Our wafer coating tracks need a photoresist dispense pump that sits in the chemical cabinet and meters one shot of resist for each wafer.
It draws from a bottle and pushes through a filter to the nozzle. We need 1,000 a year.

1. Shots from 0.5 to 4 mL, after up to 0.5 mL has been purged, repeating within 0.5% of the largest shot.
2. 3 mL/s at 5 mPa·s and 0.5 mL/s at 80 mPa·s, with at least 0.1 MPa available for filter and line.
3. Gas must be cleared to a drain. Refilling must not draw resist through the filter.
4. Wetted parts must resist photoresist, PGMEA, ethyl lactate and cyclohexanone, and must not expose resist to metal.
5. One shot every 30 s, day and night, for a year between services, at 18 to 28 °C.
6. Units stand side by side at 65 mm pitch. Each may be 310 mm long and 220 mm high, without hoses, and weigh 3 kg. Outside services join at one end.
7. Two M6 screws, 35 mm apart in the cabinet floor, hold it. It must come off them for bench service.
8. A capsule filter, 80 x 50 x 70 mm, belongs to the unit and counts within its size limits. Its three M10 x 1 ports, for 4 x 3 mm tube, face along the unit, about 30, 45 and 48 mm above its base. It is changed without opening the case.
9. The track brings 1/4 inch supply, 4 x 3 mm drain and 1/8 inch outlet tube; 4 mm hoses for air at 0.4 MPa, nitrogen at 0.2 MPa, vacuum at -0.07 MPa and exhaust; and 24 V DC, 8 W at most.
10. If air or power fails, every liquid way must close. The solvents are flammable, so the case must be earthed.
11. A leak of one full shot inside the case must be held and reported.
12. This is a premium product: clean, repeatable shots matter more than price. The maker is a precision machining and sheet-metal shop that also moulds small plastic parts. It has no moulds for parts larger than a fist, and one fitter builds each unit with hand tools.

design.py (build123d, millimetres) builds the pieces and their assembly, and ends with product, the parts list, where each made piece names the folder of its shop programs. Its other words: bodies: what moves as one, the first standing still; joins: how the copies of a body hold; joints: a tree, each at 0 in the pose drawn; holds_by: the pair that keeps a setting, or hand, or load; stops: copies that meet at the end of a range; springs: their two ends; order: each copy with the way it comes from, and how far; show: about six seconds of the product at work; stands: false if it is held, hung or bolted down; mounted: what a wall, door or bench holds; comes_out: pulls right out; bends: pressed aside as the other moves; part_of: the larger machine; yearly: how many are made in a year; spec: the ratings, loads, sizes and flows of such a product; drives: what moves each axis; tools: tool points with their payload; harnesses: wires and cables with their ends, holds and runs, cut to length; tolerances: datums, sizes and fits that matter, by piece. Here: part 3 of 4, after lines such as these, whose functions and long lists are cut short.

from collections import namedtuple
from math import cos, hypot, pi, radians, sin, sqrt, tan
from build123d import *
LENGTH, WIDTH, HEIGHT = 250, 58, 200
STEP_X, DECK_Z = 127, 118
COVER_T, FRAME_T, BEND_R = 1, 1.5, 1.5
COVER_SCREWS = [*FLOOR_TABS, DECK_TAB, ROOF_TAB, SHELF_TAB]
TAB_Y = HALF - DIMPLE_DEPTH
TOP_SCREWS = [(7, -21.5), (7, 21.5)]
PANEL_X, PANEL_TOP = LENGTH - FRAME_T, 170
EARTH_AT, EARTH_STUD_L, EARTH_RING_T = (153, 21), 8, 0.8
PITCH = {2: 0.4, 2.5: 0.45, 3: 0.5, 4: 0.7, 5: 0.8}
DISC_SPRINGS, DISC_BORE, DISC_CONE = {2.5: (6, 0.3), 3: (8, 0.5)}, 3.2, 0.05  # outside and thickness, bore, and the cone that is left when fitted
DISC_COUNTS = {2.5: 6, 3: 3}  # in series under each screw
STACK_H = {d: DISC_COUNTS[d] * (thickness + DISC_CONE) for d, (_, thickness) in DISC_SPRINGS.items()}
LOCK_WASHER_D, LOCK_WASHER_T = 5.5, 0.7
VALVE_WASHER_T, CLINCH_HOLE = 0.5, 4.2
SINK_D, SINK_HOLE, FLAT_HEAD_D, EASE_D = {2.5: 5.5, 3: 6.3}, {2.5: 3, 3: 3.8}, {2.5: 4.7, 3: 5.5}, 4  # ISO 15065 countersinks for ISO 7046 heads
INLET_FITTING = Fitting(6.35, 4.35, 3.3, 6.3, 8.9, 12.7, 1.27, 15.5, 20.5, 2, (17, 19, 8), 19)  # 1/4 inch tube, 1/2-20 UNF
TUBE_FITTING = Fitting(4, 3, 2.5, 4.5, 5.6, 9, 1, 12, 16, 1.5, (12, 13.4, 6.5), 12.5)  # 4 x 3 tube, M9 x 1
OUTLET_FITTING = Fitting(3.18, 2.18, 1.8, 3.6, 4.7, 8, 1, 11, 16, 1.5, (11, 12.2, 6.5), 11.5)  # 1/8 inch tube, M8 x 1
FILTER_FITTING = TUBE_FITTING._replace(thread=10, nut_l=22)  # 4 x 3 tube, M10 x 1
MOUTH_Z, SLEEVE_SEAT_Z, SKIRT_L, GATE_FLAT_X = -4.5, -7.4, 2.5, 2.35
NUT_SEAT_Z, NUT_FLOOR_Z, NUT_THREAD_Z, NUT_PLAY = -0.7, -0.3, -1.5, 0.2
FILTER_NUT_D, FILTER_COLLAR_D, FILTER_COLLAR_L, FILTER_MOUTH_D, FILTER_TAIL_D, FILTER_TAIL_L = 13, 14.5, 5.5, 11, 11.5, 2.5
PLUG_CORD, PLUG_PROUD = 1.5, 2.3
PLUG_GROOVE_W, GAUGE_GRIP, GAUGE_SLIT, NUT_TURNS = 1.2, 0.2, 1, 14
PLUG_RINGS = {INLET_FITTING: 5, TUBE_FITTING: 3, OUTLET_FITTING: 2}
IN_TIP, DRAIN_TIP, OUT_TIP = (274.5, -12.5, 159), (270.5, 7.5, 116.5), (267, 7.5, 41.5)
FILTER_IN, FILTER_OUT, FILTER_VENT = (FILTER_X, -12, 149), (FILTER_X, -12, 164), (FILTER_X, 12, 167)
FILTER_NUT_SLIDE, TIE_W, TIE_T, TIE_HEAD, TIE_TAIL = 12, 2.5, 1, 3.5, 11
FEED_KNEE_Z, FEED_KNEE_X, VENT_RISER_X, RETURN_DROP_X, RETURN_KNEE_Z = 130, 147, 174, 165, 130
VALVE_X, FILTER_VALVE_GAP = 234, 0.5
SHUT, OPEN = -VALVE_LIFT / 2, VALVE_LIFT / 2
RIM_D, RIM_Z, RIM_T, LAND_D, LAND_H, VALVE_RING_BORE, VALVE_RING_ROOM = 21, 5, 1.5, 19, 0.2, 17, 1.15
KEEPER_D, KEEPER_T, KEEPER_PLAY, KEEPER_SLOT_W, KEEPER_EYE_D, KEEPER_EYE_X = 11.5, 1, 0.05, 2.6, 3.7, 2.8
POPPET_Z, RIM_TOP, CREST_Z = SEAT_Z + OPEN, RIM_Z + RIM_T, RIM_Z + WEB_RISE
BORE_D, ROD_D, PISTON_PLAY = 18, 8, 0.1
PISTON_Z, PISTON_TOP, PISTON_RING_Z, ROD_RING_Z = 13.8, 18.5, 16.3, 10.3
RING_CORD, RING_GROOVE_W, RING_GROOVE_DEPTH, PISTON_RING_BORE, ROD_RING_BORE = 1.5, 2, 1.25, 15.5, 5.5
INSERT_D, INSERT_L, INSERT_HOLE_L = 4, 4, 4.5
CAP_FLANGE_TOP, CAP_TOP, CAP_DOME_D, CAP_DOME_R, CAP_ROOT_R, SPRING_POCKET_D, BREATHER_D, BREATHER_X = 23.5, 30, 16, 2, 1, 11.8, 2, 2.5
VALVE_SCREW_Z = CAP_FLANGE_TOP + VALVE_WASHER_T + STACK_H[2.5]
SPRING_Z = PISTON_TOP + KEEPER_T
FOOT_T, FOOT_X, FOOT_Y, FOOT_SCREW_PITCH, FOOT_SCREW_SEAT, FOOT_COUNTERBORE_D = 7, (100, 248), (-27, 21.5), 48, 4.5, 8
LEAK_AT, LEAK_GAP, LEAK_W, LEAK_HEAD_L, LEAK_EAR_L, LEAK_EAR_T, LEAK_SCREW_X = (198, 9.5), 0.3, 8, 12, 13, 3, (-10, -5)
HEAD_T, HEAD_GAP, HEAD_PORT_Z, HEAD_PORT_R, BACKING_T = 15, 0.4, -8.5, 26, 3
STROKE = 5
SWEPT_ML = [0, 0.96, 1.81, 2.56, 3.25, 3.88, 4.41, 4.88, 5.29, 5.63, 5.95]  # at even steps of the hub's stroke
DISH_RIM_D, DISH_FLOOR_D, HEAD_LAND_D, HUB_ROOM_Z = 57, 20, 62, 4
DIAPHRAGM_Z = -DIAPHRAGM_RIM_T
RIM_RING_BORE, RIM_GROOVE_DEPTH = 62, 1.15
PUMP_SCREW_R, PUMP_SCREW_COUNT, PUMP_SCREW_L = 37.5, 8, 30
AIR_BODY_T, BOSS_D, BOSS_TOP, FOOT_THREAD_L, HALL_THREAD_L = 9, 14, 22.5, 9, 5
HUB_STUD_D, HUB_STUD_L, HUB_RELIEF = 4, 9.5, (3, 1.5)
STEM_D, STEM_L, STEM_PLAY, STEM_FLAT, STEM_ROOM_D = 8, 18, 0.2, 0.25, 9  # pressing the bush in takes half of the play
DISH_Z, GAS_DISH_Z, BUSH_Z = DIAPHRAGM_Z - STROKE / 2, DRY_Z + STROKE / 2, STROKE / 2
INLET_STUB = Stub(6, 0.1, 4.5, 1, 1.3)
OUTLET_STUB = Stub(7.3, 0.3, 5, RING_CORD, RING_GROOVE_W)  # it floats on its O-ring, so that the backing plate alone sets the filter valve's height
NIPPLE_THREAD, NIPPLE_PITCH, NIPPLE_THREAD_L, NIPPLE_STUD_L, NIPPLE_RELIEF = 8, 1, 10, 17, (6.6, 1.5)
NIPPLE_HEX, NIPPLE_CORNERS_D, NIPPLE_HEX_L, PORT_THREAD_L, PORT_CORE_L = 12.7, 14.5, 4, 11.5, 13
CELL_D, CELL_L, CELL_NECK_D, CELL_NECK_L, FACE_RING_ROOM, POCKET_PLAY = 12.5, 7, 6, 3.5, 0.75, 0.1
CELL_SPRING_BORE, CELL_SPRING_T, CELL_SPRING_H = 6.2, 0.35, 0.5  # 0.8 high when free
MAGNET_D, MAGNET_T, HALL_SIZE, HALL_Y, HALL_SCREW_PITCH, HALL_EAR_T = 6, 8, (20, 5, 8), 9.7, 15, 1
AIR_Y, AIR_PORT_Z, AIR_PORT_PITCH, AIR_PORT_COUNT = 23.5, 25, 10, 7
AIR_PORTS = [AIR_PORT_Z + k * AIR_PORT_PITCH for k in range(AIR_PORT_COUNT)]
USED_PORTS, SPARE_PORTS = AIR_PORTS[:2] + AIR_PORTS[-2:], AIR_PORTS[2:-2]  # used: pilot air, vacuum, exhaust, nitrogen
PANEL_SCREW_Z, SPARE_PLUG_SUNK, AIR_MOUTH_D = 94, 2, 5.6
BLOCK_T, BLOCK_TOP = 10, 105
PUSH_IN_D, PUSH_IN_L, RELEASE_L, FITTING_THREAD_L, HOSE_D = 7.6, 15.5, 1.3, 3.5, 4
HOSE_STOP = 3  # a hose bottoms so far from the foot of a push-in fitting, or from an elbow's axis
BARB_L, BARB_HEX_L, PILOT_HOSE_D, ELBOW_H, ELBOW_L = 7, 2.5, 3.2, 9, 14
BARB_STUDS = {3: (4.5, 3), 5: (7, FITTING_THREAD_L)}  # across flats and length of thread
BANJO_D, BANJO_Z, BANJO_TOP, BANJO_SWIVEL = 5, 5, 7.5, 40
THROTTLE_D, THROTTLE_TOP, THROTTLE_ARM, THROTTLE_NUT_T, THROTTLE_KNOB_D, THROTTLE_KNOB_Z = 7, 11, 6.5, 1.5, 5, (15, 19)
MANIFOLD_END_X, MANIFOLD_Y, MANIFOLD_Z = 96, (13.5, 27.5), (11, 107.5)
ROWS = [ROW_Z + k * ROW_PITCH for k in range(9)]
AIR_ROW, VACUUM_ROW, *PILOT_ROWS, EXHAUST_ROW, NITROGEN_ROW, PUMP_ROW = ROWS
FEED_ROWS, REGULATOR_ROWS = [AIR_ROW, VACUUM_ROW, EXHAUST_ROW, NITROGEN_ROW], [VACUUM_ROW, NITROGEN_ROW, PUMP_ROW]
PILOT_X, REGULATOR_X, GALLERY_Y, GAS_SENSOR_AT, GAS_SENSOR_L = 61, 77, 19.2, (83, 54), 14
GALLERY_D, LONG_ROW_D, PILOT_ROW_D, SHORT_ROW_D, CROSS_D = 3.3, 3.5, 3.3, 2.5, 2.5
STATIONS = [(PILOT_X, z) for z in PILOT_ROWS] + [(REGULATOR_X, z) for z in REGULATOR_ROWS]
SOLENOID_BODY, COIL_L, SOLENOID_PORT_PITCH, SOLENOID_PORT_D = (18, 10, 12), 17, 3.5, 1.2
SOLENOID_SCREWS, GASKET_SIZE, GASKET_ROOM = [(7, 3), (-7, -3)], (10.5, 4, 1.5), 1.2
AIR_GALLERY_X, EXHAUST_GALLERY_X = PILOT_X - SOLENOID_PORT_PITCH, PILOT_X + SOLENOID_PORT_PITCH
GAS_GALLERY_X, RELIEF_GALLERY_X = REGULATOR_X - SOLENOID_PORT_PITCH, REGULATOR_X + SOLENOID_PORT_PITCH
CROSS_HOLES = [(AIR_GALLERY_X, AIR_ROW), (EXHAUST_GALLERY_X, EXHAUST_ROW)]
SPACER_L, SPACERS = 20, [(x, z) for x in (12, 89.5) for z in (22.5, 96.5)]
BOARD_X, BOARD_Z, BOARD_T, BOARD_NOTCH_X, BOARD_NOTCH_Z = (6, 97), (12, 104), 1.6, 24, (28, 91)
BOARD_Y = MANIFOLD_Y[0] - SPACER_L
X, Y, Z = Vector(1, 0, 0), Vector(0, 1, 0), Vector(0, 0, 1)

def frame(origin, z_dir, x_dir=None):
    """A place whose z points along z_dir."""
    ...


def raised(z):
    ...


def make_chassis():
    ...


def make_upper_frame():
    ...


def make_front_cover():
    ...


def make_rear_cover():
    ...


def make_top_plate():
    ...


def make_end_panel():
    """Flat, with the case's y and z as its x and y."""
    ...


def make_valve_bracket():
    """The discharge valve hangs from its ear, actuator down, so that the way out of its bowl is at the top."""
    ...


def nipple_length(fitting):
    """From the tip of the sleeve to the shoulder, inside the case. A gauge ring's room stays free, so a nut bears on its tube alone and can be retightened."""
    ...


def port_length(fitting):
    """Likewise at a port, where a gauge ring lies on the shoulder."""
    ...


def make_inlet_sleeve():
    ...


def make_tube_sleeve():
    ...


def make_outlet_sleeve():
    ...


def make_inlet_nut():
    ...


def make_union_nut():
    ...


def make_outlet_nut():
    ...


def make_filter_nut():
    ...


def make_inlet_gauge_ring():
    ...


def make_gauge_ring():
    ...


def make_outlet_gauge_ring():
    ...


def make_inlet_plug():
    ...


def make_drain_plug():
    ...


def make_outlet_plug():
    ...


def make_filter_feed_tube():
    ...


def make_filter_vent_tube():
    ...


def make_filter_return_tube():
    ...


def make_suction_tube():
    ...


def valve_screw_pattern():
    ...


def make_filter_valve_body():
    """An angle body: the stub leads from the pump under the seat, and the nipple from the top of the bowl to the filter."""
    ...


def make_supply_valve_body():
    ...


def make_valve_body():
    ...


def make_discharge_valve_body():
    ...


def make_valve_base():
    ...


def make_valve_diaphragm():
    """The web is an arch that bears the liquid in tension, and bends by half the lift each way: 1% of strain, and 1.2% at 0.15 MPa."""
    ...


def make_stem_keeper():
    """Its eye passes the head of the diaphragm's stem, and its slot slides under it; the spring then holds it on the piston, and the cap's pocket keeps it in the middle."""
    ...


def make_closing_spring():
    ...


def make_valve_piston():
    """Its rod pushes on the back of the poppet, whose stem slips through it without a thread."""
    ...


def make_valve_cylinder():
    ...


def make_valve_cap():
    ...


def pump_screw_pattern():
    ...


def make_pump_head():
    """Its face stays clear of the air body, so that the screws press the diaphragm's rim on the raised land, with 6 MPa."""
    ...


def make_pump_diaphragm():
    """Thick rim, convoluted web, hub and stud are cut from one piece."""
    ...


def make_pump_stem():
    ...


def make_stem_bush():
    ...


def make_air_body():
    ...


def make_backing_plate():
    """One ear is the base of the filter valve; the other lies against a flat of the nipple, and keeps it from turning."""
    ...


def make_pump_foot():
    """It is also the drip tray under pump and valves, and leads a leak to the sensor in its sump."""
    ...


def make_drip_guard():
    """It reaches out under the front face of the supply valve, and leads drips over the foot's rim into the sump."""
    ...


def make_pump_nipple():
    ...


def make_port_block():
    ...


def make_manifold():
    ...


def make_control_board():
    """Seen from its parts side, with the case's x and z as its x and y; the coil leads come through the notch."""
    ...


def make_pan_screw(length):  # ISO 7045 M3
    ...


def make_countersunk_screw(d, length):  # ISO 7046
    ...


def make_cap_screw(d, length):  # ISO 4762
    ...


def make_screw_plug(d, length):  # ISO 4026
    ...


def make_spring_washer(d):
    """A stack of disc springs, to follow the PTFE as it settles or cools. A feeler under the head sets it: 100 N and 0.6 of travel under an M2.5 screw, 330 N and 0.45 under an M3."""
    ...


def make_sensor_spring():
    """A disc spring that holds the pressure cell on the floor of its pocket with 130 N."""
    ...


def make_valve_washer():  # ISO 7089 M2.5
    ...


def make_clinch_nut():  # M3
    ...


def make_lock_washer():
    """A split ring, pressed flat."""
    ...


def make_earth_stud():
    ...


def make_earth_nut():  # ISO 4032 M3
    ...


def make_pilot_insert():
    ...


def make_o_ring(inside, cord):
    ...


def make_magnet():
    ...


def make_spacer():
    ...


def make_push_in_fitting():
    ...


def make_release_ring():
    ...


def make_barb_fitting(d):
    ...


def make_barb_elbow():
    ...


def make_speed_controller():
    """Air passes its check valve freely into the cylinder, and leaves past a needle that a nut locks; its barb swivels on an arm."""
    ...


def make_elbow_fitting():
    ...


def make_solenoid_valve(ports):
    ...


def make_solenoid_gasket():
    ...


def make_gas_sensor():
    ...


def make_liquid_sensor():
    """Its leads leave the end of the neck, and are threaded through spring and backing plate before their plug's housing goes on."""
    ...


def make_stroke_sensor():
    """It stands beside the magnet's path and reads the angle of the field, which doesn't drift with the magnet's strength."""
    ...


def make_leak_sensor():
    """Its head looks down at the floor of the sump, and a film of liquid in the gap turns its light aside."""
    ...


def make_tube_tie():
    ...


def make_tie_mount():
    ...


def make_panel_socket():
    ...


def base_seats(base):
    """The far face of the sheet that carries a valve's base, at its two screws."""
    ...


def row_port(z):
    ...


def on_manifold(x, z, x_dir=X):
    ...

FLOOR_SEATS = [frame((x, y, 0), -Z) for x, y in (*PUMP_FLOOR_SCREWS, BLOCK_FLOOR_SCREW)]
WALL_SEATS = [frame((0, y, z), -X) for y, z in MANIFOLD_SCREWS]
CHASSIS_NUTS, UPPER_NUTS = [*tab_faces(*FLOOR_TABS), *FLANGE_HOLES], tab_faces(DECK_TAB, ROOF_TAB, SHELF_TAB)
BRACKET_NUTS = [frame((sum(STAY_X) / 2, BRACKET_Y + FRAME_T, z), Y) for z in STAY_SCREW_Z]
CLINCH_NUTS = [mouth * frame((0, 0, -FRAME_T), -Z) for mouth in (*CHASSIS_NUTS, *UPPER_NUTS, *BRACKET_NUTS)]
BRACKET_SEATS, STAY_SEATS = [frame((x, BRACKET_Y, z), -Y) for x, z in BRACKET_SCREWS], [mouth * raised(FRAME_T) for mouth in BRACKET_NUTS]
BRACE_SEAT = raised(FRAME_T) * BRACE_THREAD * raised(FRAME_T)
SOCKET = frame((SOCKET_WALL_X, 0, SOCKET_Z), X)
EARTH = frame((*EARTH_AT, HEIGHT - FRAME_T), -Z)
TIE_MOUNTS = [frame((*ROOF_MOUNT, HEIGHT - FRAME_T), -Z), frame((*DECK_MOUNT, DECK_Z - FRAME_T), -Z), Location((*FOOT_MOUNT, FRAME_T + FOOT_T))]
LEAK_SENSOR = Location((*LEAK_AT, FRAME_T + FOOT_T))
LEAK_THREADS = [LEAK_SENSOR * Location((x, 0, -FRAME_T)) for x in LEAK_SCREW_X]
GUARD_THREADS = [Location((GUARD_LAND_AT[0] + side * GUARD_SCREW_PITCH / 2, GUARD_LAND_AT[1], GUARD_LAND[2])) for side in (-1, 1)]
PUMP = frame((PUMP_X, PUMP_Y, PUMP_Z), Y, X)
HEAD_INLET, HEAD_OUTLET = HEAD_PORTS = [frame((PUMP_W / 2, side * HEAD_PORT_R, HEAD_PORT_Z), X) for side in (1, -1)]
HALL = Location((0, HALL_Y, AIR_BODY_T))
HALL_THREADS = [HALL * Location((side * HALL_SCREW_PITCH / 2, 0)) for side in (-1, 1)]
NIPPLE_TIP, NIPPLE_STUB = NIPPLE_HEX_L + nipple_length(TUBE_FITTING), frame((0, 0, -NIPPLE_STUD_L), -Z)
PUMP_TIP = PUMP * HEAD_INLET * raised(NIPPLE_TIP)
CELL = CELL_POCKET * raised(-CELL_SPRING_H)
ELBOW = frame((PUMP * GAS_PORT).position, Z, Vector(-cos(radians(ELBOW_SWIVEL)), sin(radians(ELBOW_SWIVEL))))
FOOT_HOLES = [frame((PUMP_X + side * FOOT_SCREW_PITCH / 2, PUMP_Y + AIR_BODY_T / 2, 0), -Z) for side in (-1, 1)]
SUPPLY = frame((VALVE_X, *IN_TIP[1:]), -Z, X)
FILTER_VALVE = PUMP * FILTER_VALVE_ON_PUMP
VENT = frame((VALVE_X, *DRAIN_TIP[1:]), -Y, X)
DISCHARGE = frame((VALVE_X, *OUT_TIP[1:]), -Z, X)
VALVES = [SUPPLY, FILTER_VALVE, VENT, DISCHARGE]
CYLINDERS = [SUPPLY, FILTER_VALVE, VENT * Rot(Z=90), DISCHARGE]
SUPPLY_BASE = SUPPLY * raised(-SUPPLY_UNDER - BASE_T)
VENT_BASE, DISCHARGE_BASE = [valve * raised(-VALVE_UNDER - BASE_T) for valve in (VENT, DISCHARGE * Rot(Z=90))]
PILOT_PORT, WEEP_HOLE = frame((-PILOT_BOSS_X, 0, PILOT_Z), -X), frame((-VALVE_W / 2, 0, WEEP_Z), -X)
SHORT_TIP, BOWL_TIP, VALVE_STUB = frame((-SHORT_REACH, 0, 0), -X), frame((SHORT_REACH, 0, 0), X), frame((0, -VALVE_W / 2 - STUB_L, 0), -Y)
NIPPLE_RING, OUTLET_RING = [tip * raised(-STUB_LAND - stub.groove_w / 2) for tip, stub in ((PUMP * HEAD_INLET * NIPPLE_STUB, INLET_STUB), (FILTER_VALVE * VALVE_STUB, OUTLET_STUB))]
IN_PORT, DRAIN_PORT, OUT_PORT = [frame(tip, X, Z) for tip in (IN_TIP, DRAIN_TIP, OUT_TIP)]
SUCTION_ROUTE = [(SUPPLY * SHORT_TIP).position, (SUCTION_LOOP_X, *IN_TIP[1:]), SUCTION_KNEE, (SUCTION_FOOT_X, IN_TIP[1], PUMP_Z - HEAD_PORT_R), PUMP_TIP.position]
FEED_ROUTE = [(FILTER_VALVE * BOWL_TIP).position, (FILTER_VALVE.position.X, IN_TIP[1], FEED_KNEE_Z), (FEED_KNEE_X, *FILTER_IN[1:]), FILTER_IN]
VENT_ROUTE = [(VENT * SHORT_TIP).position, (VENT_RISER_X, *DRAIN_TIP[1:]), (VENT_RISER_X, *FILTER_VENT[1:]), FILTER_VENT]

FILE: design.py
RETURN_ROUTE = [(DISCHARGE * SHORT_TIP).position, (RETURN_DROP_X, *OUT_TIP[1:]), (RETURN_DROP_X, OUT_TIP[1], RETURN_KNEE_Z), (RETURN_DROP_X, *FILTER_OUT[1:]), FILTER_OUT]
UNION_JOINTS = [SUPPLY * SHORT_TIP, FILTER_VALVE * BOWL_TIP, VENT * SHORT_TIP, DISCHARGE * SHORT_TIP, PUMP_TIP, DRAIN_PORT]
FILTER_JOINTS = [frame(tip, X, Y if tip[1] < 0 else -Z) for tip in (FILTER_IN, FILTER_VENT, FILTER_OUT)]
TUBE_JOINTS = [*UNION_JOINTS, *FILTER_JOINTS]

AIR_MOUTHS, OUTER_FITTINGS = [[frame((PANEL_X, AIR_Y, z), X) for z in ports] for ports in (AIR_PORTS, USED_PORTS)]
INNER_FITTINGS = [frame((PANEL_X - BLOCK_T, AIR_Y, z), -X) for z in USED_PORTS]
HOSE_PORTS, PILOT_OUTLETS = [row_port(z) for z in (*FEED_ROWS, PUMP_ROW)], [row_port(z) for z in reversed(PILOT_ROWS)]
ROW_MOUTHS = [row_port(z) for z in ROWS]
PUSH_INS = [*OUTER_FITTINGS, *INNER_FITTINGS, *HOSE_PORTS]
SUPPLY_PILOT, FILTER_PILOT, VENT_PILOT, DISCHARGE_PILOT = PILOT_PORTS = [cylinder * PILOT_PORT for cylinder in CYLINDERS]
BANJO, BANJO_BARB = frame(FILTER_PILOT.position, -Z, Vector(-sin(radians(BANJO_SWIVEL)), cos(radians(BANJO_SWIVEL)))), frame((BARB_L, 0, BANJO_Z), X)
THROTTLE_BARB = Location((-THROTTLE_ARM, 0, BANJO_TOP + BARB_L))
PILOT_BARBS = [SUPPLY_PILOT * raised(BARB_L), BANJO * BANJO_BARB, VENT_PILOT * raised(BARB_L), DISCHARGE_PILOT * THROTTLE_BARB]
ROW_HOLES = [(row_port(z), {PILOT_X: PILOT_ROW_D, REGULATOR_X: SHORT_ROW_D}.get(x, LONG_ROW_D), MANIFOLD_END_X - x) for x, z in (*CROSS_HOLES, *STATIONS)]
GALLERY_MOUTHS = [frame((AIR_GALLERY_X, GALLERY_Y, MANIFOLD_Z[0]), -Z), *[frame((x, GALLERY_Y, MANIFOLD_Z[1]), Z) for x in (EXHAUST_GALLERY_X, GAS_GALLERY_X)]]
RELIEF_MOUTH = frame((RELIEF_GALLERY_X, GALLERY_Y, MANIFOLD_Z[1]), Z)
CROSS_MOUTHS = [on_manifold(x, z) for x, z in (*CROSS_HOLES, (RELIEF_GALLERY_X, EXHAUST_ROW))]
SENSOR_ROW = frame((MANIFOLD_END_X, GALLERY_Y, GAS_SENSOR_AT[1]), X)
CROSS_PLUGS = [*CROSS_MOUTHS, RELIEF_MOUTH, SENSOR_ROW]
SOLENOID_PADS = [on_manifold(x, z) for x, z in STATIONS]
*PILOT_PADS, VACUUM_PAD, FILL_PAD, ISOLATE_PAD = SOLENOID_PADS
SOLENOID_THREADS = [pad * Location(screw) for pad in SOLENOID_PADS for screw in SOLENOID_SCREWS]
PADS_TO_GALLERIES = [on_manifold(x, z) for x, rows in ((AIR_GALLERY_X, PILOT_ROWS), (EXHAUST_GALLERY_X, PILOT_ROWS), (GAS_GALLERY_X, REGULATOR_ROWS), (RELIEF_GALLERY_X, [PUMP_ROW]))
                     for z in rows]
GAS_SENSOR, SPACER_THREADS = on_manifold(*GAS_SENSOR_AT, Z), [on_manifold(x, z, Z) for x, z in SPACERS]
BOARD = frame((0, BOARD_Y, 0), -Y)

if __name__ == "__main__":
    pan_screw, frame_screw, base_screw = make_pan_screw(6), make_countersunk_screw(3, 8), make_countersunk_screw(2.5, 4)
    clinch_nut, plain_washer = make_clinch_nut(), make_valve_washer()
    valve_screw, supply_screw, ear_screw = make_cap_screw(2.5, 35), make_cap_screw(2.5, 45), make_cap_screw(2.5, 4)
    head_screw, foot_screw = make_cap_screw(3, PUMP_SCREW_L), make_cap_screw(4, 10)
    solenoid_screw, sensor_screw, leak_screw = make_cap_screw(2, 16), make_cap_screw(2, 5), make_cap_screw(2, 8)
    cross_plug, gallery_plug, port_plug = make_screw_plug(3, 3), make_screw_plug(4, 4), make_screw_plug(5, 5)
    valve_base, valve_diaphragm = make_valve_base(), make_valve_diaphragm()
    stem_keeper, closing_spring = make_stem_keeper(), make_closing_spring()
    valve_piston, valve_cylinder, valve_cap = make_valve_piston(), make_valve_cylinder(), make_valve_cap()
    piston_ring, rod_ring, valve_ring = make_o_ring(PISTON_RING_BORE, RING_CORD), make_o_ring(ROD_RING_BORE, RING_CORD), make_o_ring(VALVE_RING_BORE, RING_CORD)
    valve_washer, head_washer = make_spring_washer(2.5), make_spring_washer(3)
    tube_nut, filter_nut = make_union_nut(), make_filter_nut()
    tube_sleeve, tube_tie, lock_washer, pilot_insert = make_tube_sleeve(), make_tube_tie(), make_lock_washer(), make_pilot_insert()
    push_in, release_ring, barb, manifold_barb = make_push_in_fitting(), make_release_ring(), make_barb_fitting(3), make_barb_fitting(5)

    solenoid, proportional_valve, solenoid_gasket = make_solenoid_valve(3), make_solenoid_valve(2), make_solenoid_gasket()
    board_spacer, tie_mount = make_spacer(), make_tie_mount()

    assembly = Compound(children=[
        Location() * make_chassis(),  # Chassis-1
        Location() * make_upper_frame(),  # Upper frame-1
        raised(DECK_Z) * make_top_plate(),  # Top plate-1
        frame((PANEL_X, 0, 0), X) * make_end_panel(),  # End panel-1
        Location((0, -WIDTH / 2, 0)) * make_front_cover(),  # Front cover-1
        Location((0, WIDTH / 2, 0)) * make_rear_cover(),  # Rear cover-1
        *[frame((x, side * (TAB_Y + COVER_T), z), side * Y) * pan_screw for side in (-1, 1) for x, z in COVER_SCREWS],  # Cover screw
        *[place * clinch_nut for place in CLINCH_NUTS],  # Clinch nut
        *[Location((x, y, DECK_Z + COVER_T)) * lock_washer for x, y in TOP_SCREWS],  # Top washer
        *[Location((x, y, DECK_Z + COVER_T + LOCK_WASHER_T)) * pan_screw for x, y in TOP_SCREWS],  # Top screw
        *[seat * frame_screw for seat in FLOOR_SEATS],  # Floor screw
        *[seat * frame_screw for seat in WALL_SEATS],  # Wall screw
        SOCKET * make_panel_socket(),  # Panel socket-1
        EARTH * raised(-FRAME_T) * make_earth_stud(),  # Earth stud-1
        EARTH * raised(EARTH_RING_T) * lock_washer,  # Earth washer-1
        EARTH * raised(EARTH_RING_T + LOCK_WASHER_T) * make_earth_nut(),  # Earth nut-1

        Location() * make_valve_bracket(),  # Valve bracket-1
        *[seat * pan_screw for seat in (*BRACKET_SEATS, BRACE_SEAT, *STAY_SEATS)],  # Bracket screw
        LEAK_SENSOR * make_leak_sensor(),  # Leak sensor-1
        *[place * raised(FRAME_T + LEAK_EAR_T) * leak_screw for place in LEAK_THREADS],  # Leak sensor screw
        Location() * make_drip_guard(),  # Drip guard-1
        *[place * raised(2 * FRAME_T) * sensor_screw for place in GUARD_THREADS],  # Guard screw
        SUPPLY * make_supply_valve_body(),  # Supply valve body-1
        FILTER_VALVE * make_filter_valve_body(),  # Filter valve body-1
        VENT * make_valve_body(),  # Valve body-1
        DISCHARGE * make_discharge_valve_body(),  # Discharge valve body-1
        *[place * valve_base for place in (SUPPLY_BASE, VENT_BASE, DISCHARGE_BASE)],  # Valve base
        *[seat * base_screw for place in (SUPPLY_BASE, VENT_BASE) for seat in base_seats(place)],  # Base screw
        *[seat * ear_screw for seat in base_seats(DISCHARGE_BASE)],  # Ear screw
        *[valve * valve_diaphragm for valve in VALVES],  # Valve diaphragm
        *[valve * raised(RIM_TOP + VALVE_RING_ROOM / 2) * valve_ring for valve in VALVES],  # Valve rim O-ring
        *[valve * raised(PISTON_TOP) * stem_keeper for valve in VALVES],  # Stem keeper
        *[valve * valve_piston for valve in VALVES],  # Valve piston
        *[valve * raised(PISTON_RING_Z) * piston_ring for valve in VALVES],  # Piston O-ring
        *[valve * raised(ROD_RING_Z) * rod_ring for valve in VALVES],  # Rod O-ring
        *[place * valve_cylinder for place in CYLINDERS],  # Valve cylinder
        *[port * pilot_insert for port in PILOT_PORTS],  # Pilot insert
        *[port * barb for port in (SUPPLY_PILOT, VENT_PILOT)],  # Barb fitting
        BANJO * make_barb_elbow(),  # Barb elbow-1
        DISCHARGE_PILOT * make_speed_controller(),  # Speed controller-1
        *[valve * raised(SPRING_Z) * closing_spring for valve in VALVES],  # Closing spring
        *[valve * valve_cap for valve in VALVES],  # Valve cap
        *[valve * place * raised(CAP_FLANGE_TOP) * plain_washer for valve in VALVES for place in valve_screw_pattern()],  # Valve washer
        *[valve * place * raised(CAP_FLANGE_TOP + VALVE_WASHER_T) * valve_washer for valve in VALVES for place in valve_screw_pattern()],  # Valve spring washer
        *[SUPPLY * place * raised(VALVE_SCREW_Z) * supply_screw for place in valve_screw_pattern()],  # Supply valve screw
        *[valve * place * raised(VALVE_SCREW_Z) * valve_screw for valve in VALVES[1:] for place in valve_screw_pattern()],  # Valve screw

        PUMP * make_air_body(),  # Air body-1
        PUMP * make_pump_head(),  # Pump head-1
        PUMP * make_pump_diaphragm(),  # Pump diaphragm-1
        PUMP * make_pump_stem(),  # Pump stem-1
        PUMP * raised(STEM_L - MAGNET_T) * make_magnet(),  # Stem magnet-1
        PUMP * raised(BUSH_Z) * make_stem_bush(),  # Stem bush-1
        PUMP * raised(RIM_GROOVE_DEPTH / 2) * make_o_ring(RIM_RING_BORE, RING_CORD),  # Rim O-ring-1
        PUMP * raised(-HEAD_T - BACKING_T) * make_backing_plate(),  # Backing plate-1
        *[PUMP * place * raised(AIR_BODY_T) * head_washer for place in pump_screw_pattern()],  # Head spring washer
        *[PUMP * place * raised(AIR_BODY_T + STACK_H[3]) * head_screw for place in pump_screw_pattern()],  # Head screw
        PUMP * HEAD_INLET * make_pump_nipple(),  # Pump nipple-1
        NIPPLE_RING * make_o_ring(INLET_STUB.ring_bore, INLET_STUB.cord),  # Nipple O-ring-1
        OUTLET_RING * make_o_ring(OUTLET_STUB.ring_bore, OUTLET_STUB.cord),  # Stub O-ring-1
        PUMP * CELL * make_sensor_spring(),  # Sensor spring washer-1
        PUMP * CELL * make_liquid_sensor(),  # Liquid pressure sensor-1
        PUMP * CELL * raised(FACE_RING_ROOM / 2 - CELL_L) * make_o_ring(5, 1),  # Sensor O-ring-1
        PUMP * HALL * make_stroke_sensor(),  # Stroke sensor-1
        *[PUMP * place * raised(HALL_EAR_T) * sensor_screw for place in HALL_THREADS],  # Sensor screw
        ELBOW * make_elbow_fitting(),  # Elbow fitting-1
        raised(FRAME_T) * make_pump_foot(),  # Pump foot-1
        *[hole * raised(-FRAME_T - FOOT_SCREW_SEAT) * foot_screw for hole in FOOT_HOLES],  # Foot screw

        Location(FEED_ROUTE[0]) * make_filter_feed_tube(),  # Filter feed tube-1
        Location(VENT_ROUTE[0]) * make_filter_vent_tube(),  # Filter vent tube-1
        Location(RETURN_ROUTE[0]) * make_filter_return_tube(),  # Filter return tube-1
        Location(SUCTION_ROUTE[0]) * make_suction_tube(),  # Suction tube-1
        *[joint * tube_nut for joint in UNION_JOINTS],  # Union nut
        *[joint * filter_nut for joint in FILTER_JOINTS],  # Filter nut
        *[joint * raised(FILTER_FITTING.nut_end + FILTER_NUT_SLIDE) * tube_tie for joint in FILTER_JOINTS],  # Tube tie
        *[joint * tube_sleeve for joint in TUBE_JOINTS],  # Tube sleeve
        IN_PORT * make_inlet_sleeve(),  # Inlet sleeve-1
        OUT_PORT * make_outlet_sleeve(),  # Outlet sleeve-1
        IN_PORT * make_inlet_nut(),  # Inlet nut-1
        OUT_PORT * make_outlet_nut(),  # Outlet nut-1
        IN_PORT * raised(-port_length(INLET_FITTING)) * make_inlet_gauge_ring(),  # Inlet gauge ring-1
        DRAIN_PORT * raised(-port_length(TUBE_FITTING)) * make_gauge_ring(),  # Gauge ring-1
        OUT_PORT * raised(-port_length(OUTLET_FITTING)) * make_outlet_gauge_ring(),  # Outlet gauge ring-1
        IN_PORT * make_inlet_plug(),  # Inlet plug-1
        DRAIN_PORT * make_drain_plug(),  # Drain plug-1
        OUT_PORT * make_outlet_plug(),  # Outlet plug-1
        IN_PORT * raised(INLET_FITTING.nut_end + PLUG_GROOVE_W / 2) * make_o_ring(PLUG_RINGS[INLET_FITTING], PLUG_CORD),  # Inlet plug O-ring-1
        DRAIN_PORT * raised(TUBE_FITTING.nut_end + PLUG_GROOVE_W / 2) * make_o_ring(PLUG_RINGS[TUBE_FITTING], PLUG_CORD),  # Drain plug O-ring-1
        OUT_PORT * raised(OUTLET_FITTING.nut_end + PLUG_GROOVE_W / 2) * make_o_ring(PLUG_RINGS[OUTLET_FITTING], PLUG_CORD),  # Outlet plug O-ring-1

        Location() * make_port_block(),  # Port block-1
        frame((LENGTH, AIR_Y, PANEL_SCREW_Z), X) * pan_screw,  # Panel screw-1
        *[frame((PANEL_X - SPARE_PLUG_SUNK, AIR_Y, z), X) * port_plug for z in SPARE_PORTS],  # Port plug
        *[place * push_in for place in PUSH_INS],  # Push-in fitting
        *[place * release_ring for place in PUSH_INS],  # Release ring
        *[port * manifold_barb for port in PILOT_OUTLETS],  # Manifold barb fitting
        Location() * make_manifold(),  # Manifold-1
        *[mouth * gallery_plug for mouth in GALLERY_MOUTHS],  # Gallery plug
        *[mouth * cross_plug for mouth in CROSS_PLUGS],  # Cross hole plug
        *[pad * solenoid for pad in (*PILOT_PADS, ISOLATE_PAD)],  # Solenoid valve
        *[pad * proportional_valve for pad in (VACUUM_PAD, FILL_PAD)],  # Proportional valve
        *[pad * solenoid_gasket for pad in SOLENOID_PADS],  # Solenoid gasket
        *[place * raised(SOLENOID_BODY[2]) * solenoid_screw for place in SOLENOID_THREADS],  # Solenoid screw
        GAS_SENSOR * make_gas_sensor(),  # Gas pressure sensor-1
        *[place * board_spacer for place in SPACER_THREADS],  # Board spacer
        BOARD * make_control_board(),  # Control board-1
        *[BOARD * Location((x, z, BOARD_T)) * pan_screw for x, z in SPACERS],  # Board screw
        *[place * tie_mount for place in TIE_MOUNTS],  # Tie mount
    ])


# ---------------------------------------------------------------- product
def copies(piece, *numbers):
    return [f"{piece}-{n}" for n in numbers]


def xyz(vector):
    return [round(value, 4) + 0 for value in vector]


def point(place, z=0):
    return xyz((place * raised(z)).position)


def outward(place):
    return Plane(place).z_dir


def put(names, way=None, travel=40):
    return {"put": [names] if isinstance(names, str) else names, **({} if way is None else {"from": xyz(way), "travel": travel})}


def thread(male, d, start, end, place=Location(), pitch=None):
    return {"male": male, "d": d, "pitch": pitch or PITCH[d], "from": point(place, start), "to": point(place, end)}


def nipple_thread(fitting, tip):
    return thread(True, fitting.thread, MOUTH_Z, SKIRT_L - nipple_length(fitting), tip, fitting.pitch)


def nut_threads(fitting, plain=SKIRT_L):
    return [thread(False, fitting.thread, fitting.nut_end - fitting.nut_l + plain, NUT_THREAD_Z, pitch=fitting.pitch)]


def body_threads(port, tip):
    return [nipple_thread(TUBE_FITTING, SHORT_TIP), nipple_thread(port, frame((tip[0] - VALVE_X, 0, 0), X))]


SHEET = {"material": "stainless steel 304", "finish": "satin stainless steel"}
ANODISED = {"material": "aluminium 6061-T6", "finish": "aluminium"}
PTFE = {"material": "PTFE", "finish": "white plastic"}
PFA = {"material": "PFA", "finish": "#dfe3ea plastic"}
PPS = {"material": "PPS-GF40", "finish": "#6f6d6a plastic"}
PFA_TUBE = {"material": "PFA", "finish": "#e2e0d4 plastic", "set": True}  # its ends are widened for the sleeves once the nuts are on
STAINLESS = {"material": "stainless steel 304", "finish": "stainless steel"}
SPRING_STEEL = {**STAINLESS, "material": "stainless spring steel 301"}
FKM = {"material": "rubber FKM", "finish": "black rubber"}
FFKM = {"material": "rubber FFKM", "finish": "black rubber"}
PUSH_IN = "push-in fitting M5 for 4 mm hose, round, with hexagon socket and sealing washer"
M3_STUD, M5_STUD = [thread(True, 3, 0, -BARB_STUDS[3][1])], [thread(True, 5, 0, -FITTING_THREAD_L)]

MADE = {
    "Chassis": SHEET, "Upper frame": SHEET, "Top plate": SHEET, "End panel": SHEET, "Front cover": SHEET, "Rear cover": SHEET,
    "Valve bracket": SHEET, "Drip guard": SHEET, "Valve base": SHEET, "Backing plate": SHEET, "Stem keeper": SHEET,
    "Supply valve body": {**PTFE, "threads": body_threads(INLET_FITTING, IN_TIP)},
    "Filter valve body": {**PTFE, "threads": [nipple_thread(TUBE_FITTING, BOWL_TIP)]},
    "Valve body": {**PTFE, "threads": body_threads(TUBE_FITTING, DRAIN_TIP)},
    "Discharge valve body": {**PTFE, "threads": body_threads(OUTLET_FITTING, OUT_TIP)},
    "Valve diaphragm": {**PTFE, "flexible": True},  # moulded rod of the pump diaphragm's modified, flex-life grade
    "Valve piston": PPS, "Valve cylinder": PPS, "Valve cap": PPS,
    "Closing spring": STAINLESS,  # hard-drawn spring wire of this grade
    "Air body": ANODISED, "Pump foot": ANODISED,
    "Port block": {**ANODISED, "threads": [thread(False, 5, 0, -BLOCK_T, mouth) for mouth in AIR_MOUTHS]},
    "Pump head": {**PTFE, "threads": [thread(False, NIPPLE_THREAD, 0, -PORT_THREAD_L, HEAD_INLET, NIPPLE_PITCH)]},
    "Pump diaphragm": {**PTFE, "flexible": True, "threads": [thread(True, HUB_STUD_D, HUB_RELIEF[1], HUB_STUD_L)]},  # moulded rod of a modified, flex-life grade
    "Pump stem": {"material": "stainless steel 316", "finish": "stainless steel", "threads": [thread(False, HUB_STUD_D, 0, STEM_L - MAGNET_T)]},
    "Stem bush": {"material": "PEEK", "finish": "#b9a98c plastic"},
    "Pump nipple": {**PFA, "threads": [nipple_thread(TUBE_FITTING, raised(NIPPLE_TIP)), thread(True, NIPPLE_THREAD, -NIPPLE_RELIEF[1], -NIPPLE_THREAD_L, pitch=NIPPLE_PITCH)]},
    "Filter feed tube": PFA_TUBE, "Filter vent tube": PFA_TUBE, "Filter return tube": PFA_TUBE, "Suction tube": PFA_TUBE,
    "Union nut": {**PFA, "threads": nut_threads(TUBE_FITTING)},
    "Filter nut": {**PFA, "finish": "#dedfd9 plastic", "threads": nut_threads(FILTER_FITTING, FILTER_COLLAR_L)},
    "Inlet nut": {**PFA, "threads": nut_threads(INLET_FITTING)},
    "Outlet nut": {**PFA, "threads": nut_threads(OUTLET_FITTING)},
    "Tube sleeve": PFA, "Inlet sleeve": PFA, "Outlet sleeve": PFA,
    **{name: {**PFA, "flexible": True} for name in ("Inlet gauge ring", "Gauge ring", "Outlet gauge ring")},
    "Inlet plug": PTFE, "Drain plug": PTFE, "Outlet plug": PTFE,
    "Manifold": {**ANODISED, "finish": "black anodised aluminium"},
    "Control board": {"material": "FR4", "finish": "black plastic"},
}

BOUGHT = {
    **{name: {"bought": "ISO7045 M3x6", **STAINLESS} for name in ("Cover screw", "Top screw", "Panel screw", "Bracket screw", "Board screw")},
    **{name: {"bought": f"ISO7046 M{d}x{length} countersunk screw, cross recess", **STAINLESS, "threads": [thread(True, d, (d - SINK_D[d]) / 2, -length)]}
       for name, d, length in (("Floor screw", 3, 8), ("Wall screw", 3, 8), ("Base screw", 2.5, 4))},
    **{name: {"bought": size, **STAINLESS, "material": "stainless steel 420"}  # hardened, to clinch in stainless sheet
       for name, size in (("Clinch nut", "CLINCH M3"), ("Earth stud", f"STUD M3x{EARTH_STUD_L}"))},
    **{name: {"bought": size, **STAINLESS} for name, size in (
        ("Valve screw", "ISO4762 M2.5x35"), ("Supply valve screw", "ISO4762 M2.5x45"), ("Head screw", f"ISO4762 M3x{PUMP_SCREW_L}"), ("Foot screw", "ISO4762 M4x10"),
        ("Solenoid screw", "ISO4762 M2x16"), ("Sensor screw", "ISO4762 M2x5"),
        ("Leak sensor screw", "ISO4762 M2x8"), ("Guard screw", "ISO4762 M2x5"), ("Ear screw", "ISO4762 M2.5x4"), ("Valve washer", "ISO7089 M2.5"), ("Earth nut", "ISO4032 M3"),
        ("Cross hole plug", "ISO4026 M3x3"), ("Gallery plug", "ISO4026 M4x4"), ("Port plug", "ISO4026 M5x5"))},  # plugs take thread sealant, valve and head screws thread lock
    **{name: {"bought": f"split spring lock washer M3, {LOCK_WASHER_D} x {LOCK_WASHER_T}", **STAINLESS} for name in ("Top washer", "Earth washer")},
    "Pilot insert": {"bought": f"INSERT M3x{INSERT_L}"},
    **{name: {"bought": f"ORING {inside}x{cord}", **FKM} for name, inside, cord in (
        ("Piston O-ring", PISTON_RING_BORE, RING_CORD), ("Rod O-ring", ROD_RING_BORE, RING_CORD),
        ("Rim O-ring", RIM_RING_BORE, RING_CORD), ("Inlet plug O-ring", PLUG_RINGS[INLET_FITTING], PLUG_CORD),
        ("Drain plug O-ring", PLUG_RINGS[TUBE_FITTING], PLUG_CORD), ("Outlet plug O-ring", PLUG_RINGS[OUTLET_FITTING], PLUG_CORD))},
    "Valve rim O-ring": {"bought": f"ORING {VALVE_RING_BORE}x{RING_CORD}", **FKM},  # 90 Shore A
    **{name: {"bought": f"disc spring {outside} x {DISC_BORE} x {thickness}, stack of {DISC_COUNTS[d]} in series", **SPRING_STEEL}
       for name, (d, (outside, thickness)) in zip(("Valve spring washer", "Head spring washer"), DISC_SPRINGS.items())},
    "Sensor spring washer": {"bought": f"disc spring {CELL_D} x {CELL_SPRING_BORE} x {CELL_SPRING_T}", **SPRING_STEEL},
    **{name: {"bought": f"ORING {stub.ring_bore}x{stub.cord}", **FFKM} for name, stub in (("Nipple O-ring", INLET_STUB), ("Stub O-ring", OUTLET_STUB))},
    "Sensor O-ring": {"bought": "ORING 5x1", **FFKM},
    "Stem magnet": {"bought": f"MAGNET {MAGNET_D}x{MAGNET_T}"},  # NdFeB N42, magnetised along its axis
    "Board spacer": {"bought": f"hexagon spacer M3x{SPACER_L}, male (5 long) and female", "material": "brass C360", "finish": "nickel",
                     "threads": [thread(True, 3, 0, -5), thread(False, 3, SPACER_L, SPACER_L - 7)]},
    "Push-in fitting": {"bought": PUSH_IN, "material": "brass C360", "finish": "nickel", "grams": 3, "threads": M5_STUD},
    "Release ring": {"bought": PUSH_IN, "material": "acetal (POM)", "finish": "#c9c6bb plastic"},
    **{name: {"bought": f"barb fitting M{d} for 3.2 x 2 hose, with sealing washer", **STAINLESS, "threads": [thread(True, d, 0, -BARB_STUDS[d][1])]}
       for name, d in (("Barb fitting", 3), ("Manifold barb fitting", 5))},
    "Barb elbow": {"bought": "swivel barb elbow fitting M3 for 3.2 x 2 hose, with sealing washer", **STAINLESS, "threads": M3_STUD},
    "Speed controller": {"bought": "meter-out speed controller fitting M3, low-flow needle with lock nut and check valve, swivel barb for 3.2 x 2 hose, with sealing washer",
                         "material": "brass C360", "finish": "nickel", "grams": 4, "threads": M3_STUD},
    "Elbow fitting": {"bought": "push-in swivel elbow M5 for 4 mm hose, with sealing washer", "material": "PBT-GF30", "finish": "#c9c6bb plastic", "grams": 4, "threads": M5_STUD},
    "Solenoid valve": {"bought": "3/2 solenoid pilot valve, 10 mm, normally closed, pressure at any port, -0.1 to 0.7 MPa, 24 V 0.6 W, with leads", "finish": "black plastic", "grams": 13},
    "Proportional valve": {"bought": "2/2 proportional solenoid valve, 10 mm, normally closed, seat 0.4, -0.1 to 0.3 MPa, 24 V 0.6 W, with leads", "finish": "black plastic", "grams": 13},
    "Solenoid gasket": {"bought": "interface gasket for a 10 mm solenoid valve", **FKM},
    "Gas pressure sensor": {"bought": "pressure sensor M5, -0.1 to 0.3 MPa, 5 V 0.05 W, with leads and sealing washer", "finish": "stainless steel", "grams": 6, "threads": M5_STUD},
    "Liquid pressure sensor": {"bought": "PTFE-faced pressure sensor cell, -0.1 to 0.3 MPa, 5 V 0.05 W, with axial leads", **PTFE, "grams": 4},
    "Stroke sensor": {"bought": "Hall field-angle position sensor, element 1 mm behind its side face, 14 bit, ratiometric, 5 V 0.05 W, with leads", "finish": "black plastic", "grams": 1},
    "Leak sensor": {"bought": "optical leak sensor in a PFA case, output high when dry, 5 V 0.05 W, with leads", **PFA, "grams": 3},
    "Tube tie": {"bought": f"cable tie {TIE_W} x 100, cut short", "material": "PA6", "finish": "#d8d8d0 plastic"},
    "Tie mount": {"bought": "self-adhesive cable tie mount 12.5 x 12.5", "material": "PA6", "finish": "white plastic"},
    "Panel socket": {"bought": "snap-in panel socket 2 x 20, 2 mm pitch, 2 A", "material": "PA6", "finish": "black plastic", "grams": 6},
}

NUT_SHEETS = ["Chassis-1"] * len(CHASSIS_NUTS) + ["Upper frame-1"] * len(UPPER_NUTS) + ["Valve bracket-1"] * len(BRACKET_NUTS)
VALVE_NAMES = ["supply valve", "filter valve", "vent valve", "discharge valve"]
VALVE_BODIES = ["Supply valve body-1", "Filter valve body-1", "Valve body-1", "Discharge valve body-1"]
VALVE_SCREWS = [copies("Supply valve screw", 1, 2, 3, 4), *[copies("Valve screw", *range(first, first + 4)) for first in (1, 5, 9)]]
PILOT_FITTINGS = ["Barb fitting-1", "Barb elbow-1", "Barb fitting-2", "Speed controller-1"]
VALVE_SPEEDS = [20, 20, 20, 4]
EACH_VALVE = list(zip((1, 2, 3, 4), VALVE_NAMES, VALVES))
STATION_VALVES = [*copies("Solenoid valve", 1, 2, 3, 4), *copies("Proportional valve", 1, 2), "Solenoid valve-5"]
# each liquid line with the numbers of its two joints
LINES = {"Filter feed": (2, 7), "Filter vent": (3, 8), "Filter return": (4, 9), "Suction": (1, 5)}
JOINT_NUTS = [*copies("Union nut", *range(1, 7)), *copies("Filter nut", 1, 2, 3)]
EACH_FILTER_NUT = list(zip((1, 2, 3), ("feed nut", "vent nut", "return nut"), FILTER_JOINTS))
# the liquid ports of the end panel
Port = namedtuple("Port", "name nut plug place fitting")
PORTS = [Port("inlet nut", "Inlet nut-1", "Inlet plug", IN_PORT, INLET_FITTING), Port("drain nut", "Union nut-6", "Drain plug", DRAIN_PORT, TUBE_FITTING),
         Port("outlet nut", "Outlet nut-1", "Outlet plug", OUT_PORT, OUTLET_FITTING)]
PILOT_MPA, PILOT_MOST_MPA, NITROGEN_MPA, DISCHARGE_MPA, DISCHARGE_ML_S = 0.4, 0.5, 0.2, 0.15, 4
CHAMBER = PUMP * raised(DIAPHRAGM_Z - STROKE / 3)

PISTON_AREA = pi / 4 * (BORE_D**2 - ROD_D**2)
DIAPHRAGM_AREA = pi / 12 * (DISH_RIM_D**2 + DISH_RIM_D * DISH_FLOOR_D + DISH_FLOOR_D**2)  # at mid-stroke, for force and speed; volumes come from SWEPT_ML
PURGE_ML, SHOT_ML, VALVE_ML = 0.5, 5, 0.075  # the last is what a valve displaces as it shuts
# The discharge valve's needle is set so that it starts to move so long after its command, and takes as long again to shut.
SOFT_SHUT_S = 0.15


def stroke_at(swept):
    """Where the hub stands once the diaphragm has swept so many mL."""
    step = sum(volume <= swept for volume in SWEPT_ML[1:-1])
    before, after = SWEPT_ML[step:step + 2]
    return round(STROKE * ((step + (swept - before) / (after - before)) / (len(SWEPT_ML) - 1) - 0.5), 2)


def flow(start, end, valve, clear):
    return {"of": "photoresist", "bar": 10 * DISCHARGE_MPA, "in": point(start), "out": point(end), "open": {valve: OPEN}, "shut": {valve: SHUT}, "bore": clear}


def gas_flow(gas, mpa, start, end, clear=1):
    return {"of": gas, "bar": 10 * mpa, "in": point(start), "out": point(end), "bore": clear}


def pad_port(x, z):
    """Just inside a port under a solenoid."""
    return on_manifold(x, z) * raised(-1)


def actuator_steps(n):
    """The diaphragm's stem is pushed through the piston in its cylinder and takes its keeper in plain view; these are screwed down on the body."""
    name, up, aside = VALVE_NAMES[n - 1], outward(VALVES[n - 1]), outward(PILOT_PORTS[n - 1])
    return [
        {"group": f"{name} piston", "steps": [put(f"Valve piston-{n}"), put(f"Piston O-ring-{n}", up), put(f"Rod O-ring-{n}", -up)]},  # both rings and their bores take a film of PFPE grease
        {"group": f"{name} actuator", "steps": [put(f"Valve cylinder-{n}"), put(f"Pilot insert-{n}", aside), put(PILOT_FITTINGS[n - 1], aside), put(f"@{name} piston", up),
                                                put(f"Valve rim O-ring-{n}", -up), put(f"Valve diaphragm-{n}", -up),
                                                {"put": [f"Stem keeper-{n}"], "path": [xyz(-KEEPER_EYE_X * Plane(VALVES[n - 1]).x_dir), xyz(20 * up)]}]},
        put(f"@{name} actuator", up), put(f"Closing spring-{n}", up), put(f"Valve cap-{n}", up),
        *[put(copies(washer, *range(4 * n - 3, 4 * n + 1)), up) for washer in ("Valve washer", "Valve spring washer")], put(VALVE_SCREWS[n - 1], up, 60)]


def valve_steps(n, base):
    return {"group": VALVE_NAMES[n - 1], "steps": [put(f"Valve base-{base}"), put(VALVE_BODIES[n - 1], outward(VALVES[n - 1])), *actuator_steps(n)]}


def line_steps(name, joints):
    """The plain tube takes both nuts; then its ends are widened, and the sleeves pressed in."""
    (first, last), ways = [JOINT_NUTS[n - 1] for n in joints], [outward(TUBE_JOINTS[n - 1]) for n in joints]
    return {"group": f"{name.lower()} line", "steps": [put(first), put(f"{name} tube-1", ways[0], 20), put(last, -ways[1], 20),
                                                      *[put(f"Tube sleeve-{n}", -way, 25) for n, way in zip(joints, ways)]]}


def push_in_steps(*numbers):
    return [put([f"Push-in fitting-{n}", f"Release ring-{n}"], outward(PUSH_INS[n - 1]), 20) for n in numbers]


def clinch_steps(sheet):
    """Each nut comes in from the open side, past the end of its tab."""
    return [{"put": [f"Clinch nut-{n}"], "path": [xyz(8 * outward(place)), [0, 0, 12 if place.position.Z < DECK_Z / 2 else -12], [0, WIDTH, 0]]}
            for n, (place, holder) in enumerate(zip(CLINCH_NUTS, NUT_SHEETS), 1) if holder == sheet]


ORDER = [
    put("Chassis-1"), put("End panel-1", Z), *clinch_steps("Chassis-1"),
    valve_steps(1, base=1), valve_steps(3, base=2), valve_steps(4, base=3),
    *[line_steps(*line) for line in LINES.items()],
    {"group": "valve bank", "steps": [
        put("Valve bracket-1"), put(copies("Clinch nut", 13, 14), -Y), put("@discharge valve", -Z), put(copies("Ear screw", 1, 2), Z),
        put("@vent valve", -Y, 60), put(copies("Base screw", 3, 4), Y), put("@filter vent line", -X), put("@filter return line", -X)]},
    {"group": "diaphragm", "steps": [put("Pump diaphragm-1"), put("Pump stem-1", Y), put("Stem magnet-1", Y)]},
    {"group": "drip tray", "steps": [put("Pump foot-1"), put("Leak sensor-1", Z), put(copies("Leak sensor screw", 1, 2), Z), put("Drip guard-1", Z), put(copies("Guard screw", 1, 2), Z), put("Tie mount-3", Z)]},
    {"group": "liquid end", "steps": [
        put("Air body-1"), put("Stem bush-1", -Y), put("Rim O-ring-1", -Y), put("@diaphragm", -Y), put("Pump head-1", -Y),
        *[{"group": name, "steps": [put(piece), put(seal, -X)]}
          for name, piece, seal in (("pump inlet", "Pump nipple-1", "Nipple O-ring-1"), ("pump outlet", "Filter valve body-1", "Stub O-ring-1"))],
        put("@pump inlet", X), put("Sensor O-ring-1", -Y), put("Liquid pressure sensor-1", -Y), put("Sensor spring washer-1", -Y), put("Backing plate-1", -Y),
        put(copies("Head spring washer", *range(1, 9)), Y), put(copies("Head screw", *range(1, 9)), Y), put("@pump outlet", X), *actuator_steps(2),
        put("Elbow fitting-1", Z), put("Stroke sensor-1", Y), put(copies("Sensor screw", 1, 2), Y), put("@drip tray", -Z), put(copies("Foot screw", 1, 2), -Z),
        put("@filter feed line", Z), put("@suction line", X), put("@valve bank", Y, 70), put("Bracket screw-3", Y), put("@supply valve", X)]},
    put("Port block-1", Y), put("Floor screw-5", -Z), put("Panel screw-1", X), put(copies("Port plug", 1, 2, 3), X), *push_in_steps(*range(1, 9)),
    {"put": ["@liquid end"], "path": [[-25, 0, 0], [0, 0, 200]]}, put(copies("Floor screw", 1, 2, 3, 4), -Z), put(copies("Bracket screw", 1, 2), -Y, 60),
    {"group": "air control", "steps": [
        put("Manifold-1"), put("Gallery plug-1", -Z), put([*copies("Gallery plug", 2, 3), "Cross hole plug-4"], Z), put(copies("Cross hole plug", 1, 2, 3), -Y), put("Cross hole plug-5", X),
        put("Gas pressure sensor-1", -Y), put(copies("Board spacer", 1, 2, 3, 4), -Y), put(copies("Manifold barb fitting", 1, 2, 3, 4), X), *push_in_steps(9, 10, 11, 12, 13),
        put(copies("Solenoid gasket", *range(1, 8)), -Y), put(STATION_VALVES, -Y), put(copies("Solenoid screw", *range(1, 15)), -Y)]},
    put("@air control", Y, 70), put(copies("Wall screw", 1, 2, 3), -X),
    {"group": "top", "steps": [put("Upper frame-1"), put("Top plate-1", Z), *clinch_steps("Upper frame-1"), put("Earth stud-1", Z),
                               put("Panel socket-1", X, 60), put(copies("Tie mount", 1, 2), -Z)]},
    {"put": ["@top"], "path": [[0, 0, 11], [-30, 0, 0], [0, 0, 100]]}, put(copies("Top washer", 1, 2), Z), put(copies("Top screw", 1, 2), Z), put(copies("Bracket screw", 4, 5), Y),
    put(copies("Base screw", 1, 2), Z), {"put": copies("Tube tie", 1, 2, 3), "in_place": "tied"},
    put("Control board-1", -Y), put(copies("Board screw", 1, 2, 3, 4), -Y), put("Earth washer-1", -Z, 12), put("Earth nut-1", -Z, 12),
    put(["Inlet gauge ring-1", "Gauge ring-1", "Outlet gauge ring-1", "Inlet sleeve-1", "Tube sleeve-6", "Outlet sleeve-1"], X),
    *[{"group": port.name, "steps": [put(port.nut), put(f"{port.plug}-1", -X), put(f"{port.plug} O-ring-1", X)]} for port in PORTS],
    *[put(f"@{port.name}", X) for port in PORTS],
    put("Rear cover-1", Y), put(copies("Cover screw", 6, 7, 8, 9, 10), Y),
    put("Front cover-1", -Y), put(copies("Cover screw", 1, 2, 3, 4, 5), -Y),
]


def hose(name, d, bore_d, start, end, length, *points):
    """One air hose; start and end are (fitting, place where the hose ends)."""
    ends = {key: {"on": copy, "by": "fitting", "at": point(mouth), "out": xyz(outward(mouth))} for key, (copy, mouth) in (("a", start), ("b", end))}
    return {"name": name, "after": "Tube tie-3", "ends": ends, "runs": [["a", length, *map(list, points), "b"]],
            "cables": [{"kind": f"PU hose {d}x{bore_d} white", "d": d, "from": "a", "to": "b"}]}


def push_in_stop(n):
    return f"Push-in fitting-{n}", PUSH_INS[n - 1] * raised(HOSE_STOP)


def pilot_hose(n, length, *points):
    ends = (PILOT_FITTINGS[n - 1], PILOT_BARBS[n - 1] * raised(BARB_HEX_L - BARB_L)), (f"Manifold barb fitting-{n}", PILOT_OUTLETS[n - 1] * raised(BARB_HEX_L))
    line = hose(VALVE_NAMES[n - 1].capitalize().replace("valve", "pilot hose"), PILOT_HOSE_D, 2, *ends, length, *points)
    line["ends"]["a"]["after"] = VALVE_SCREWS[n - 1][-1]  # it is pushed on its barb on the bench
    return line
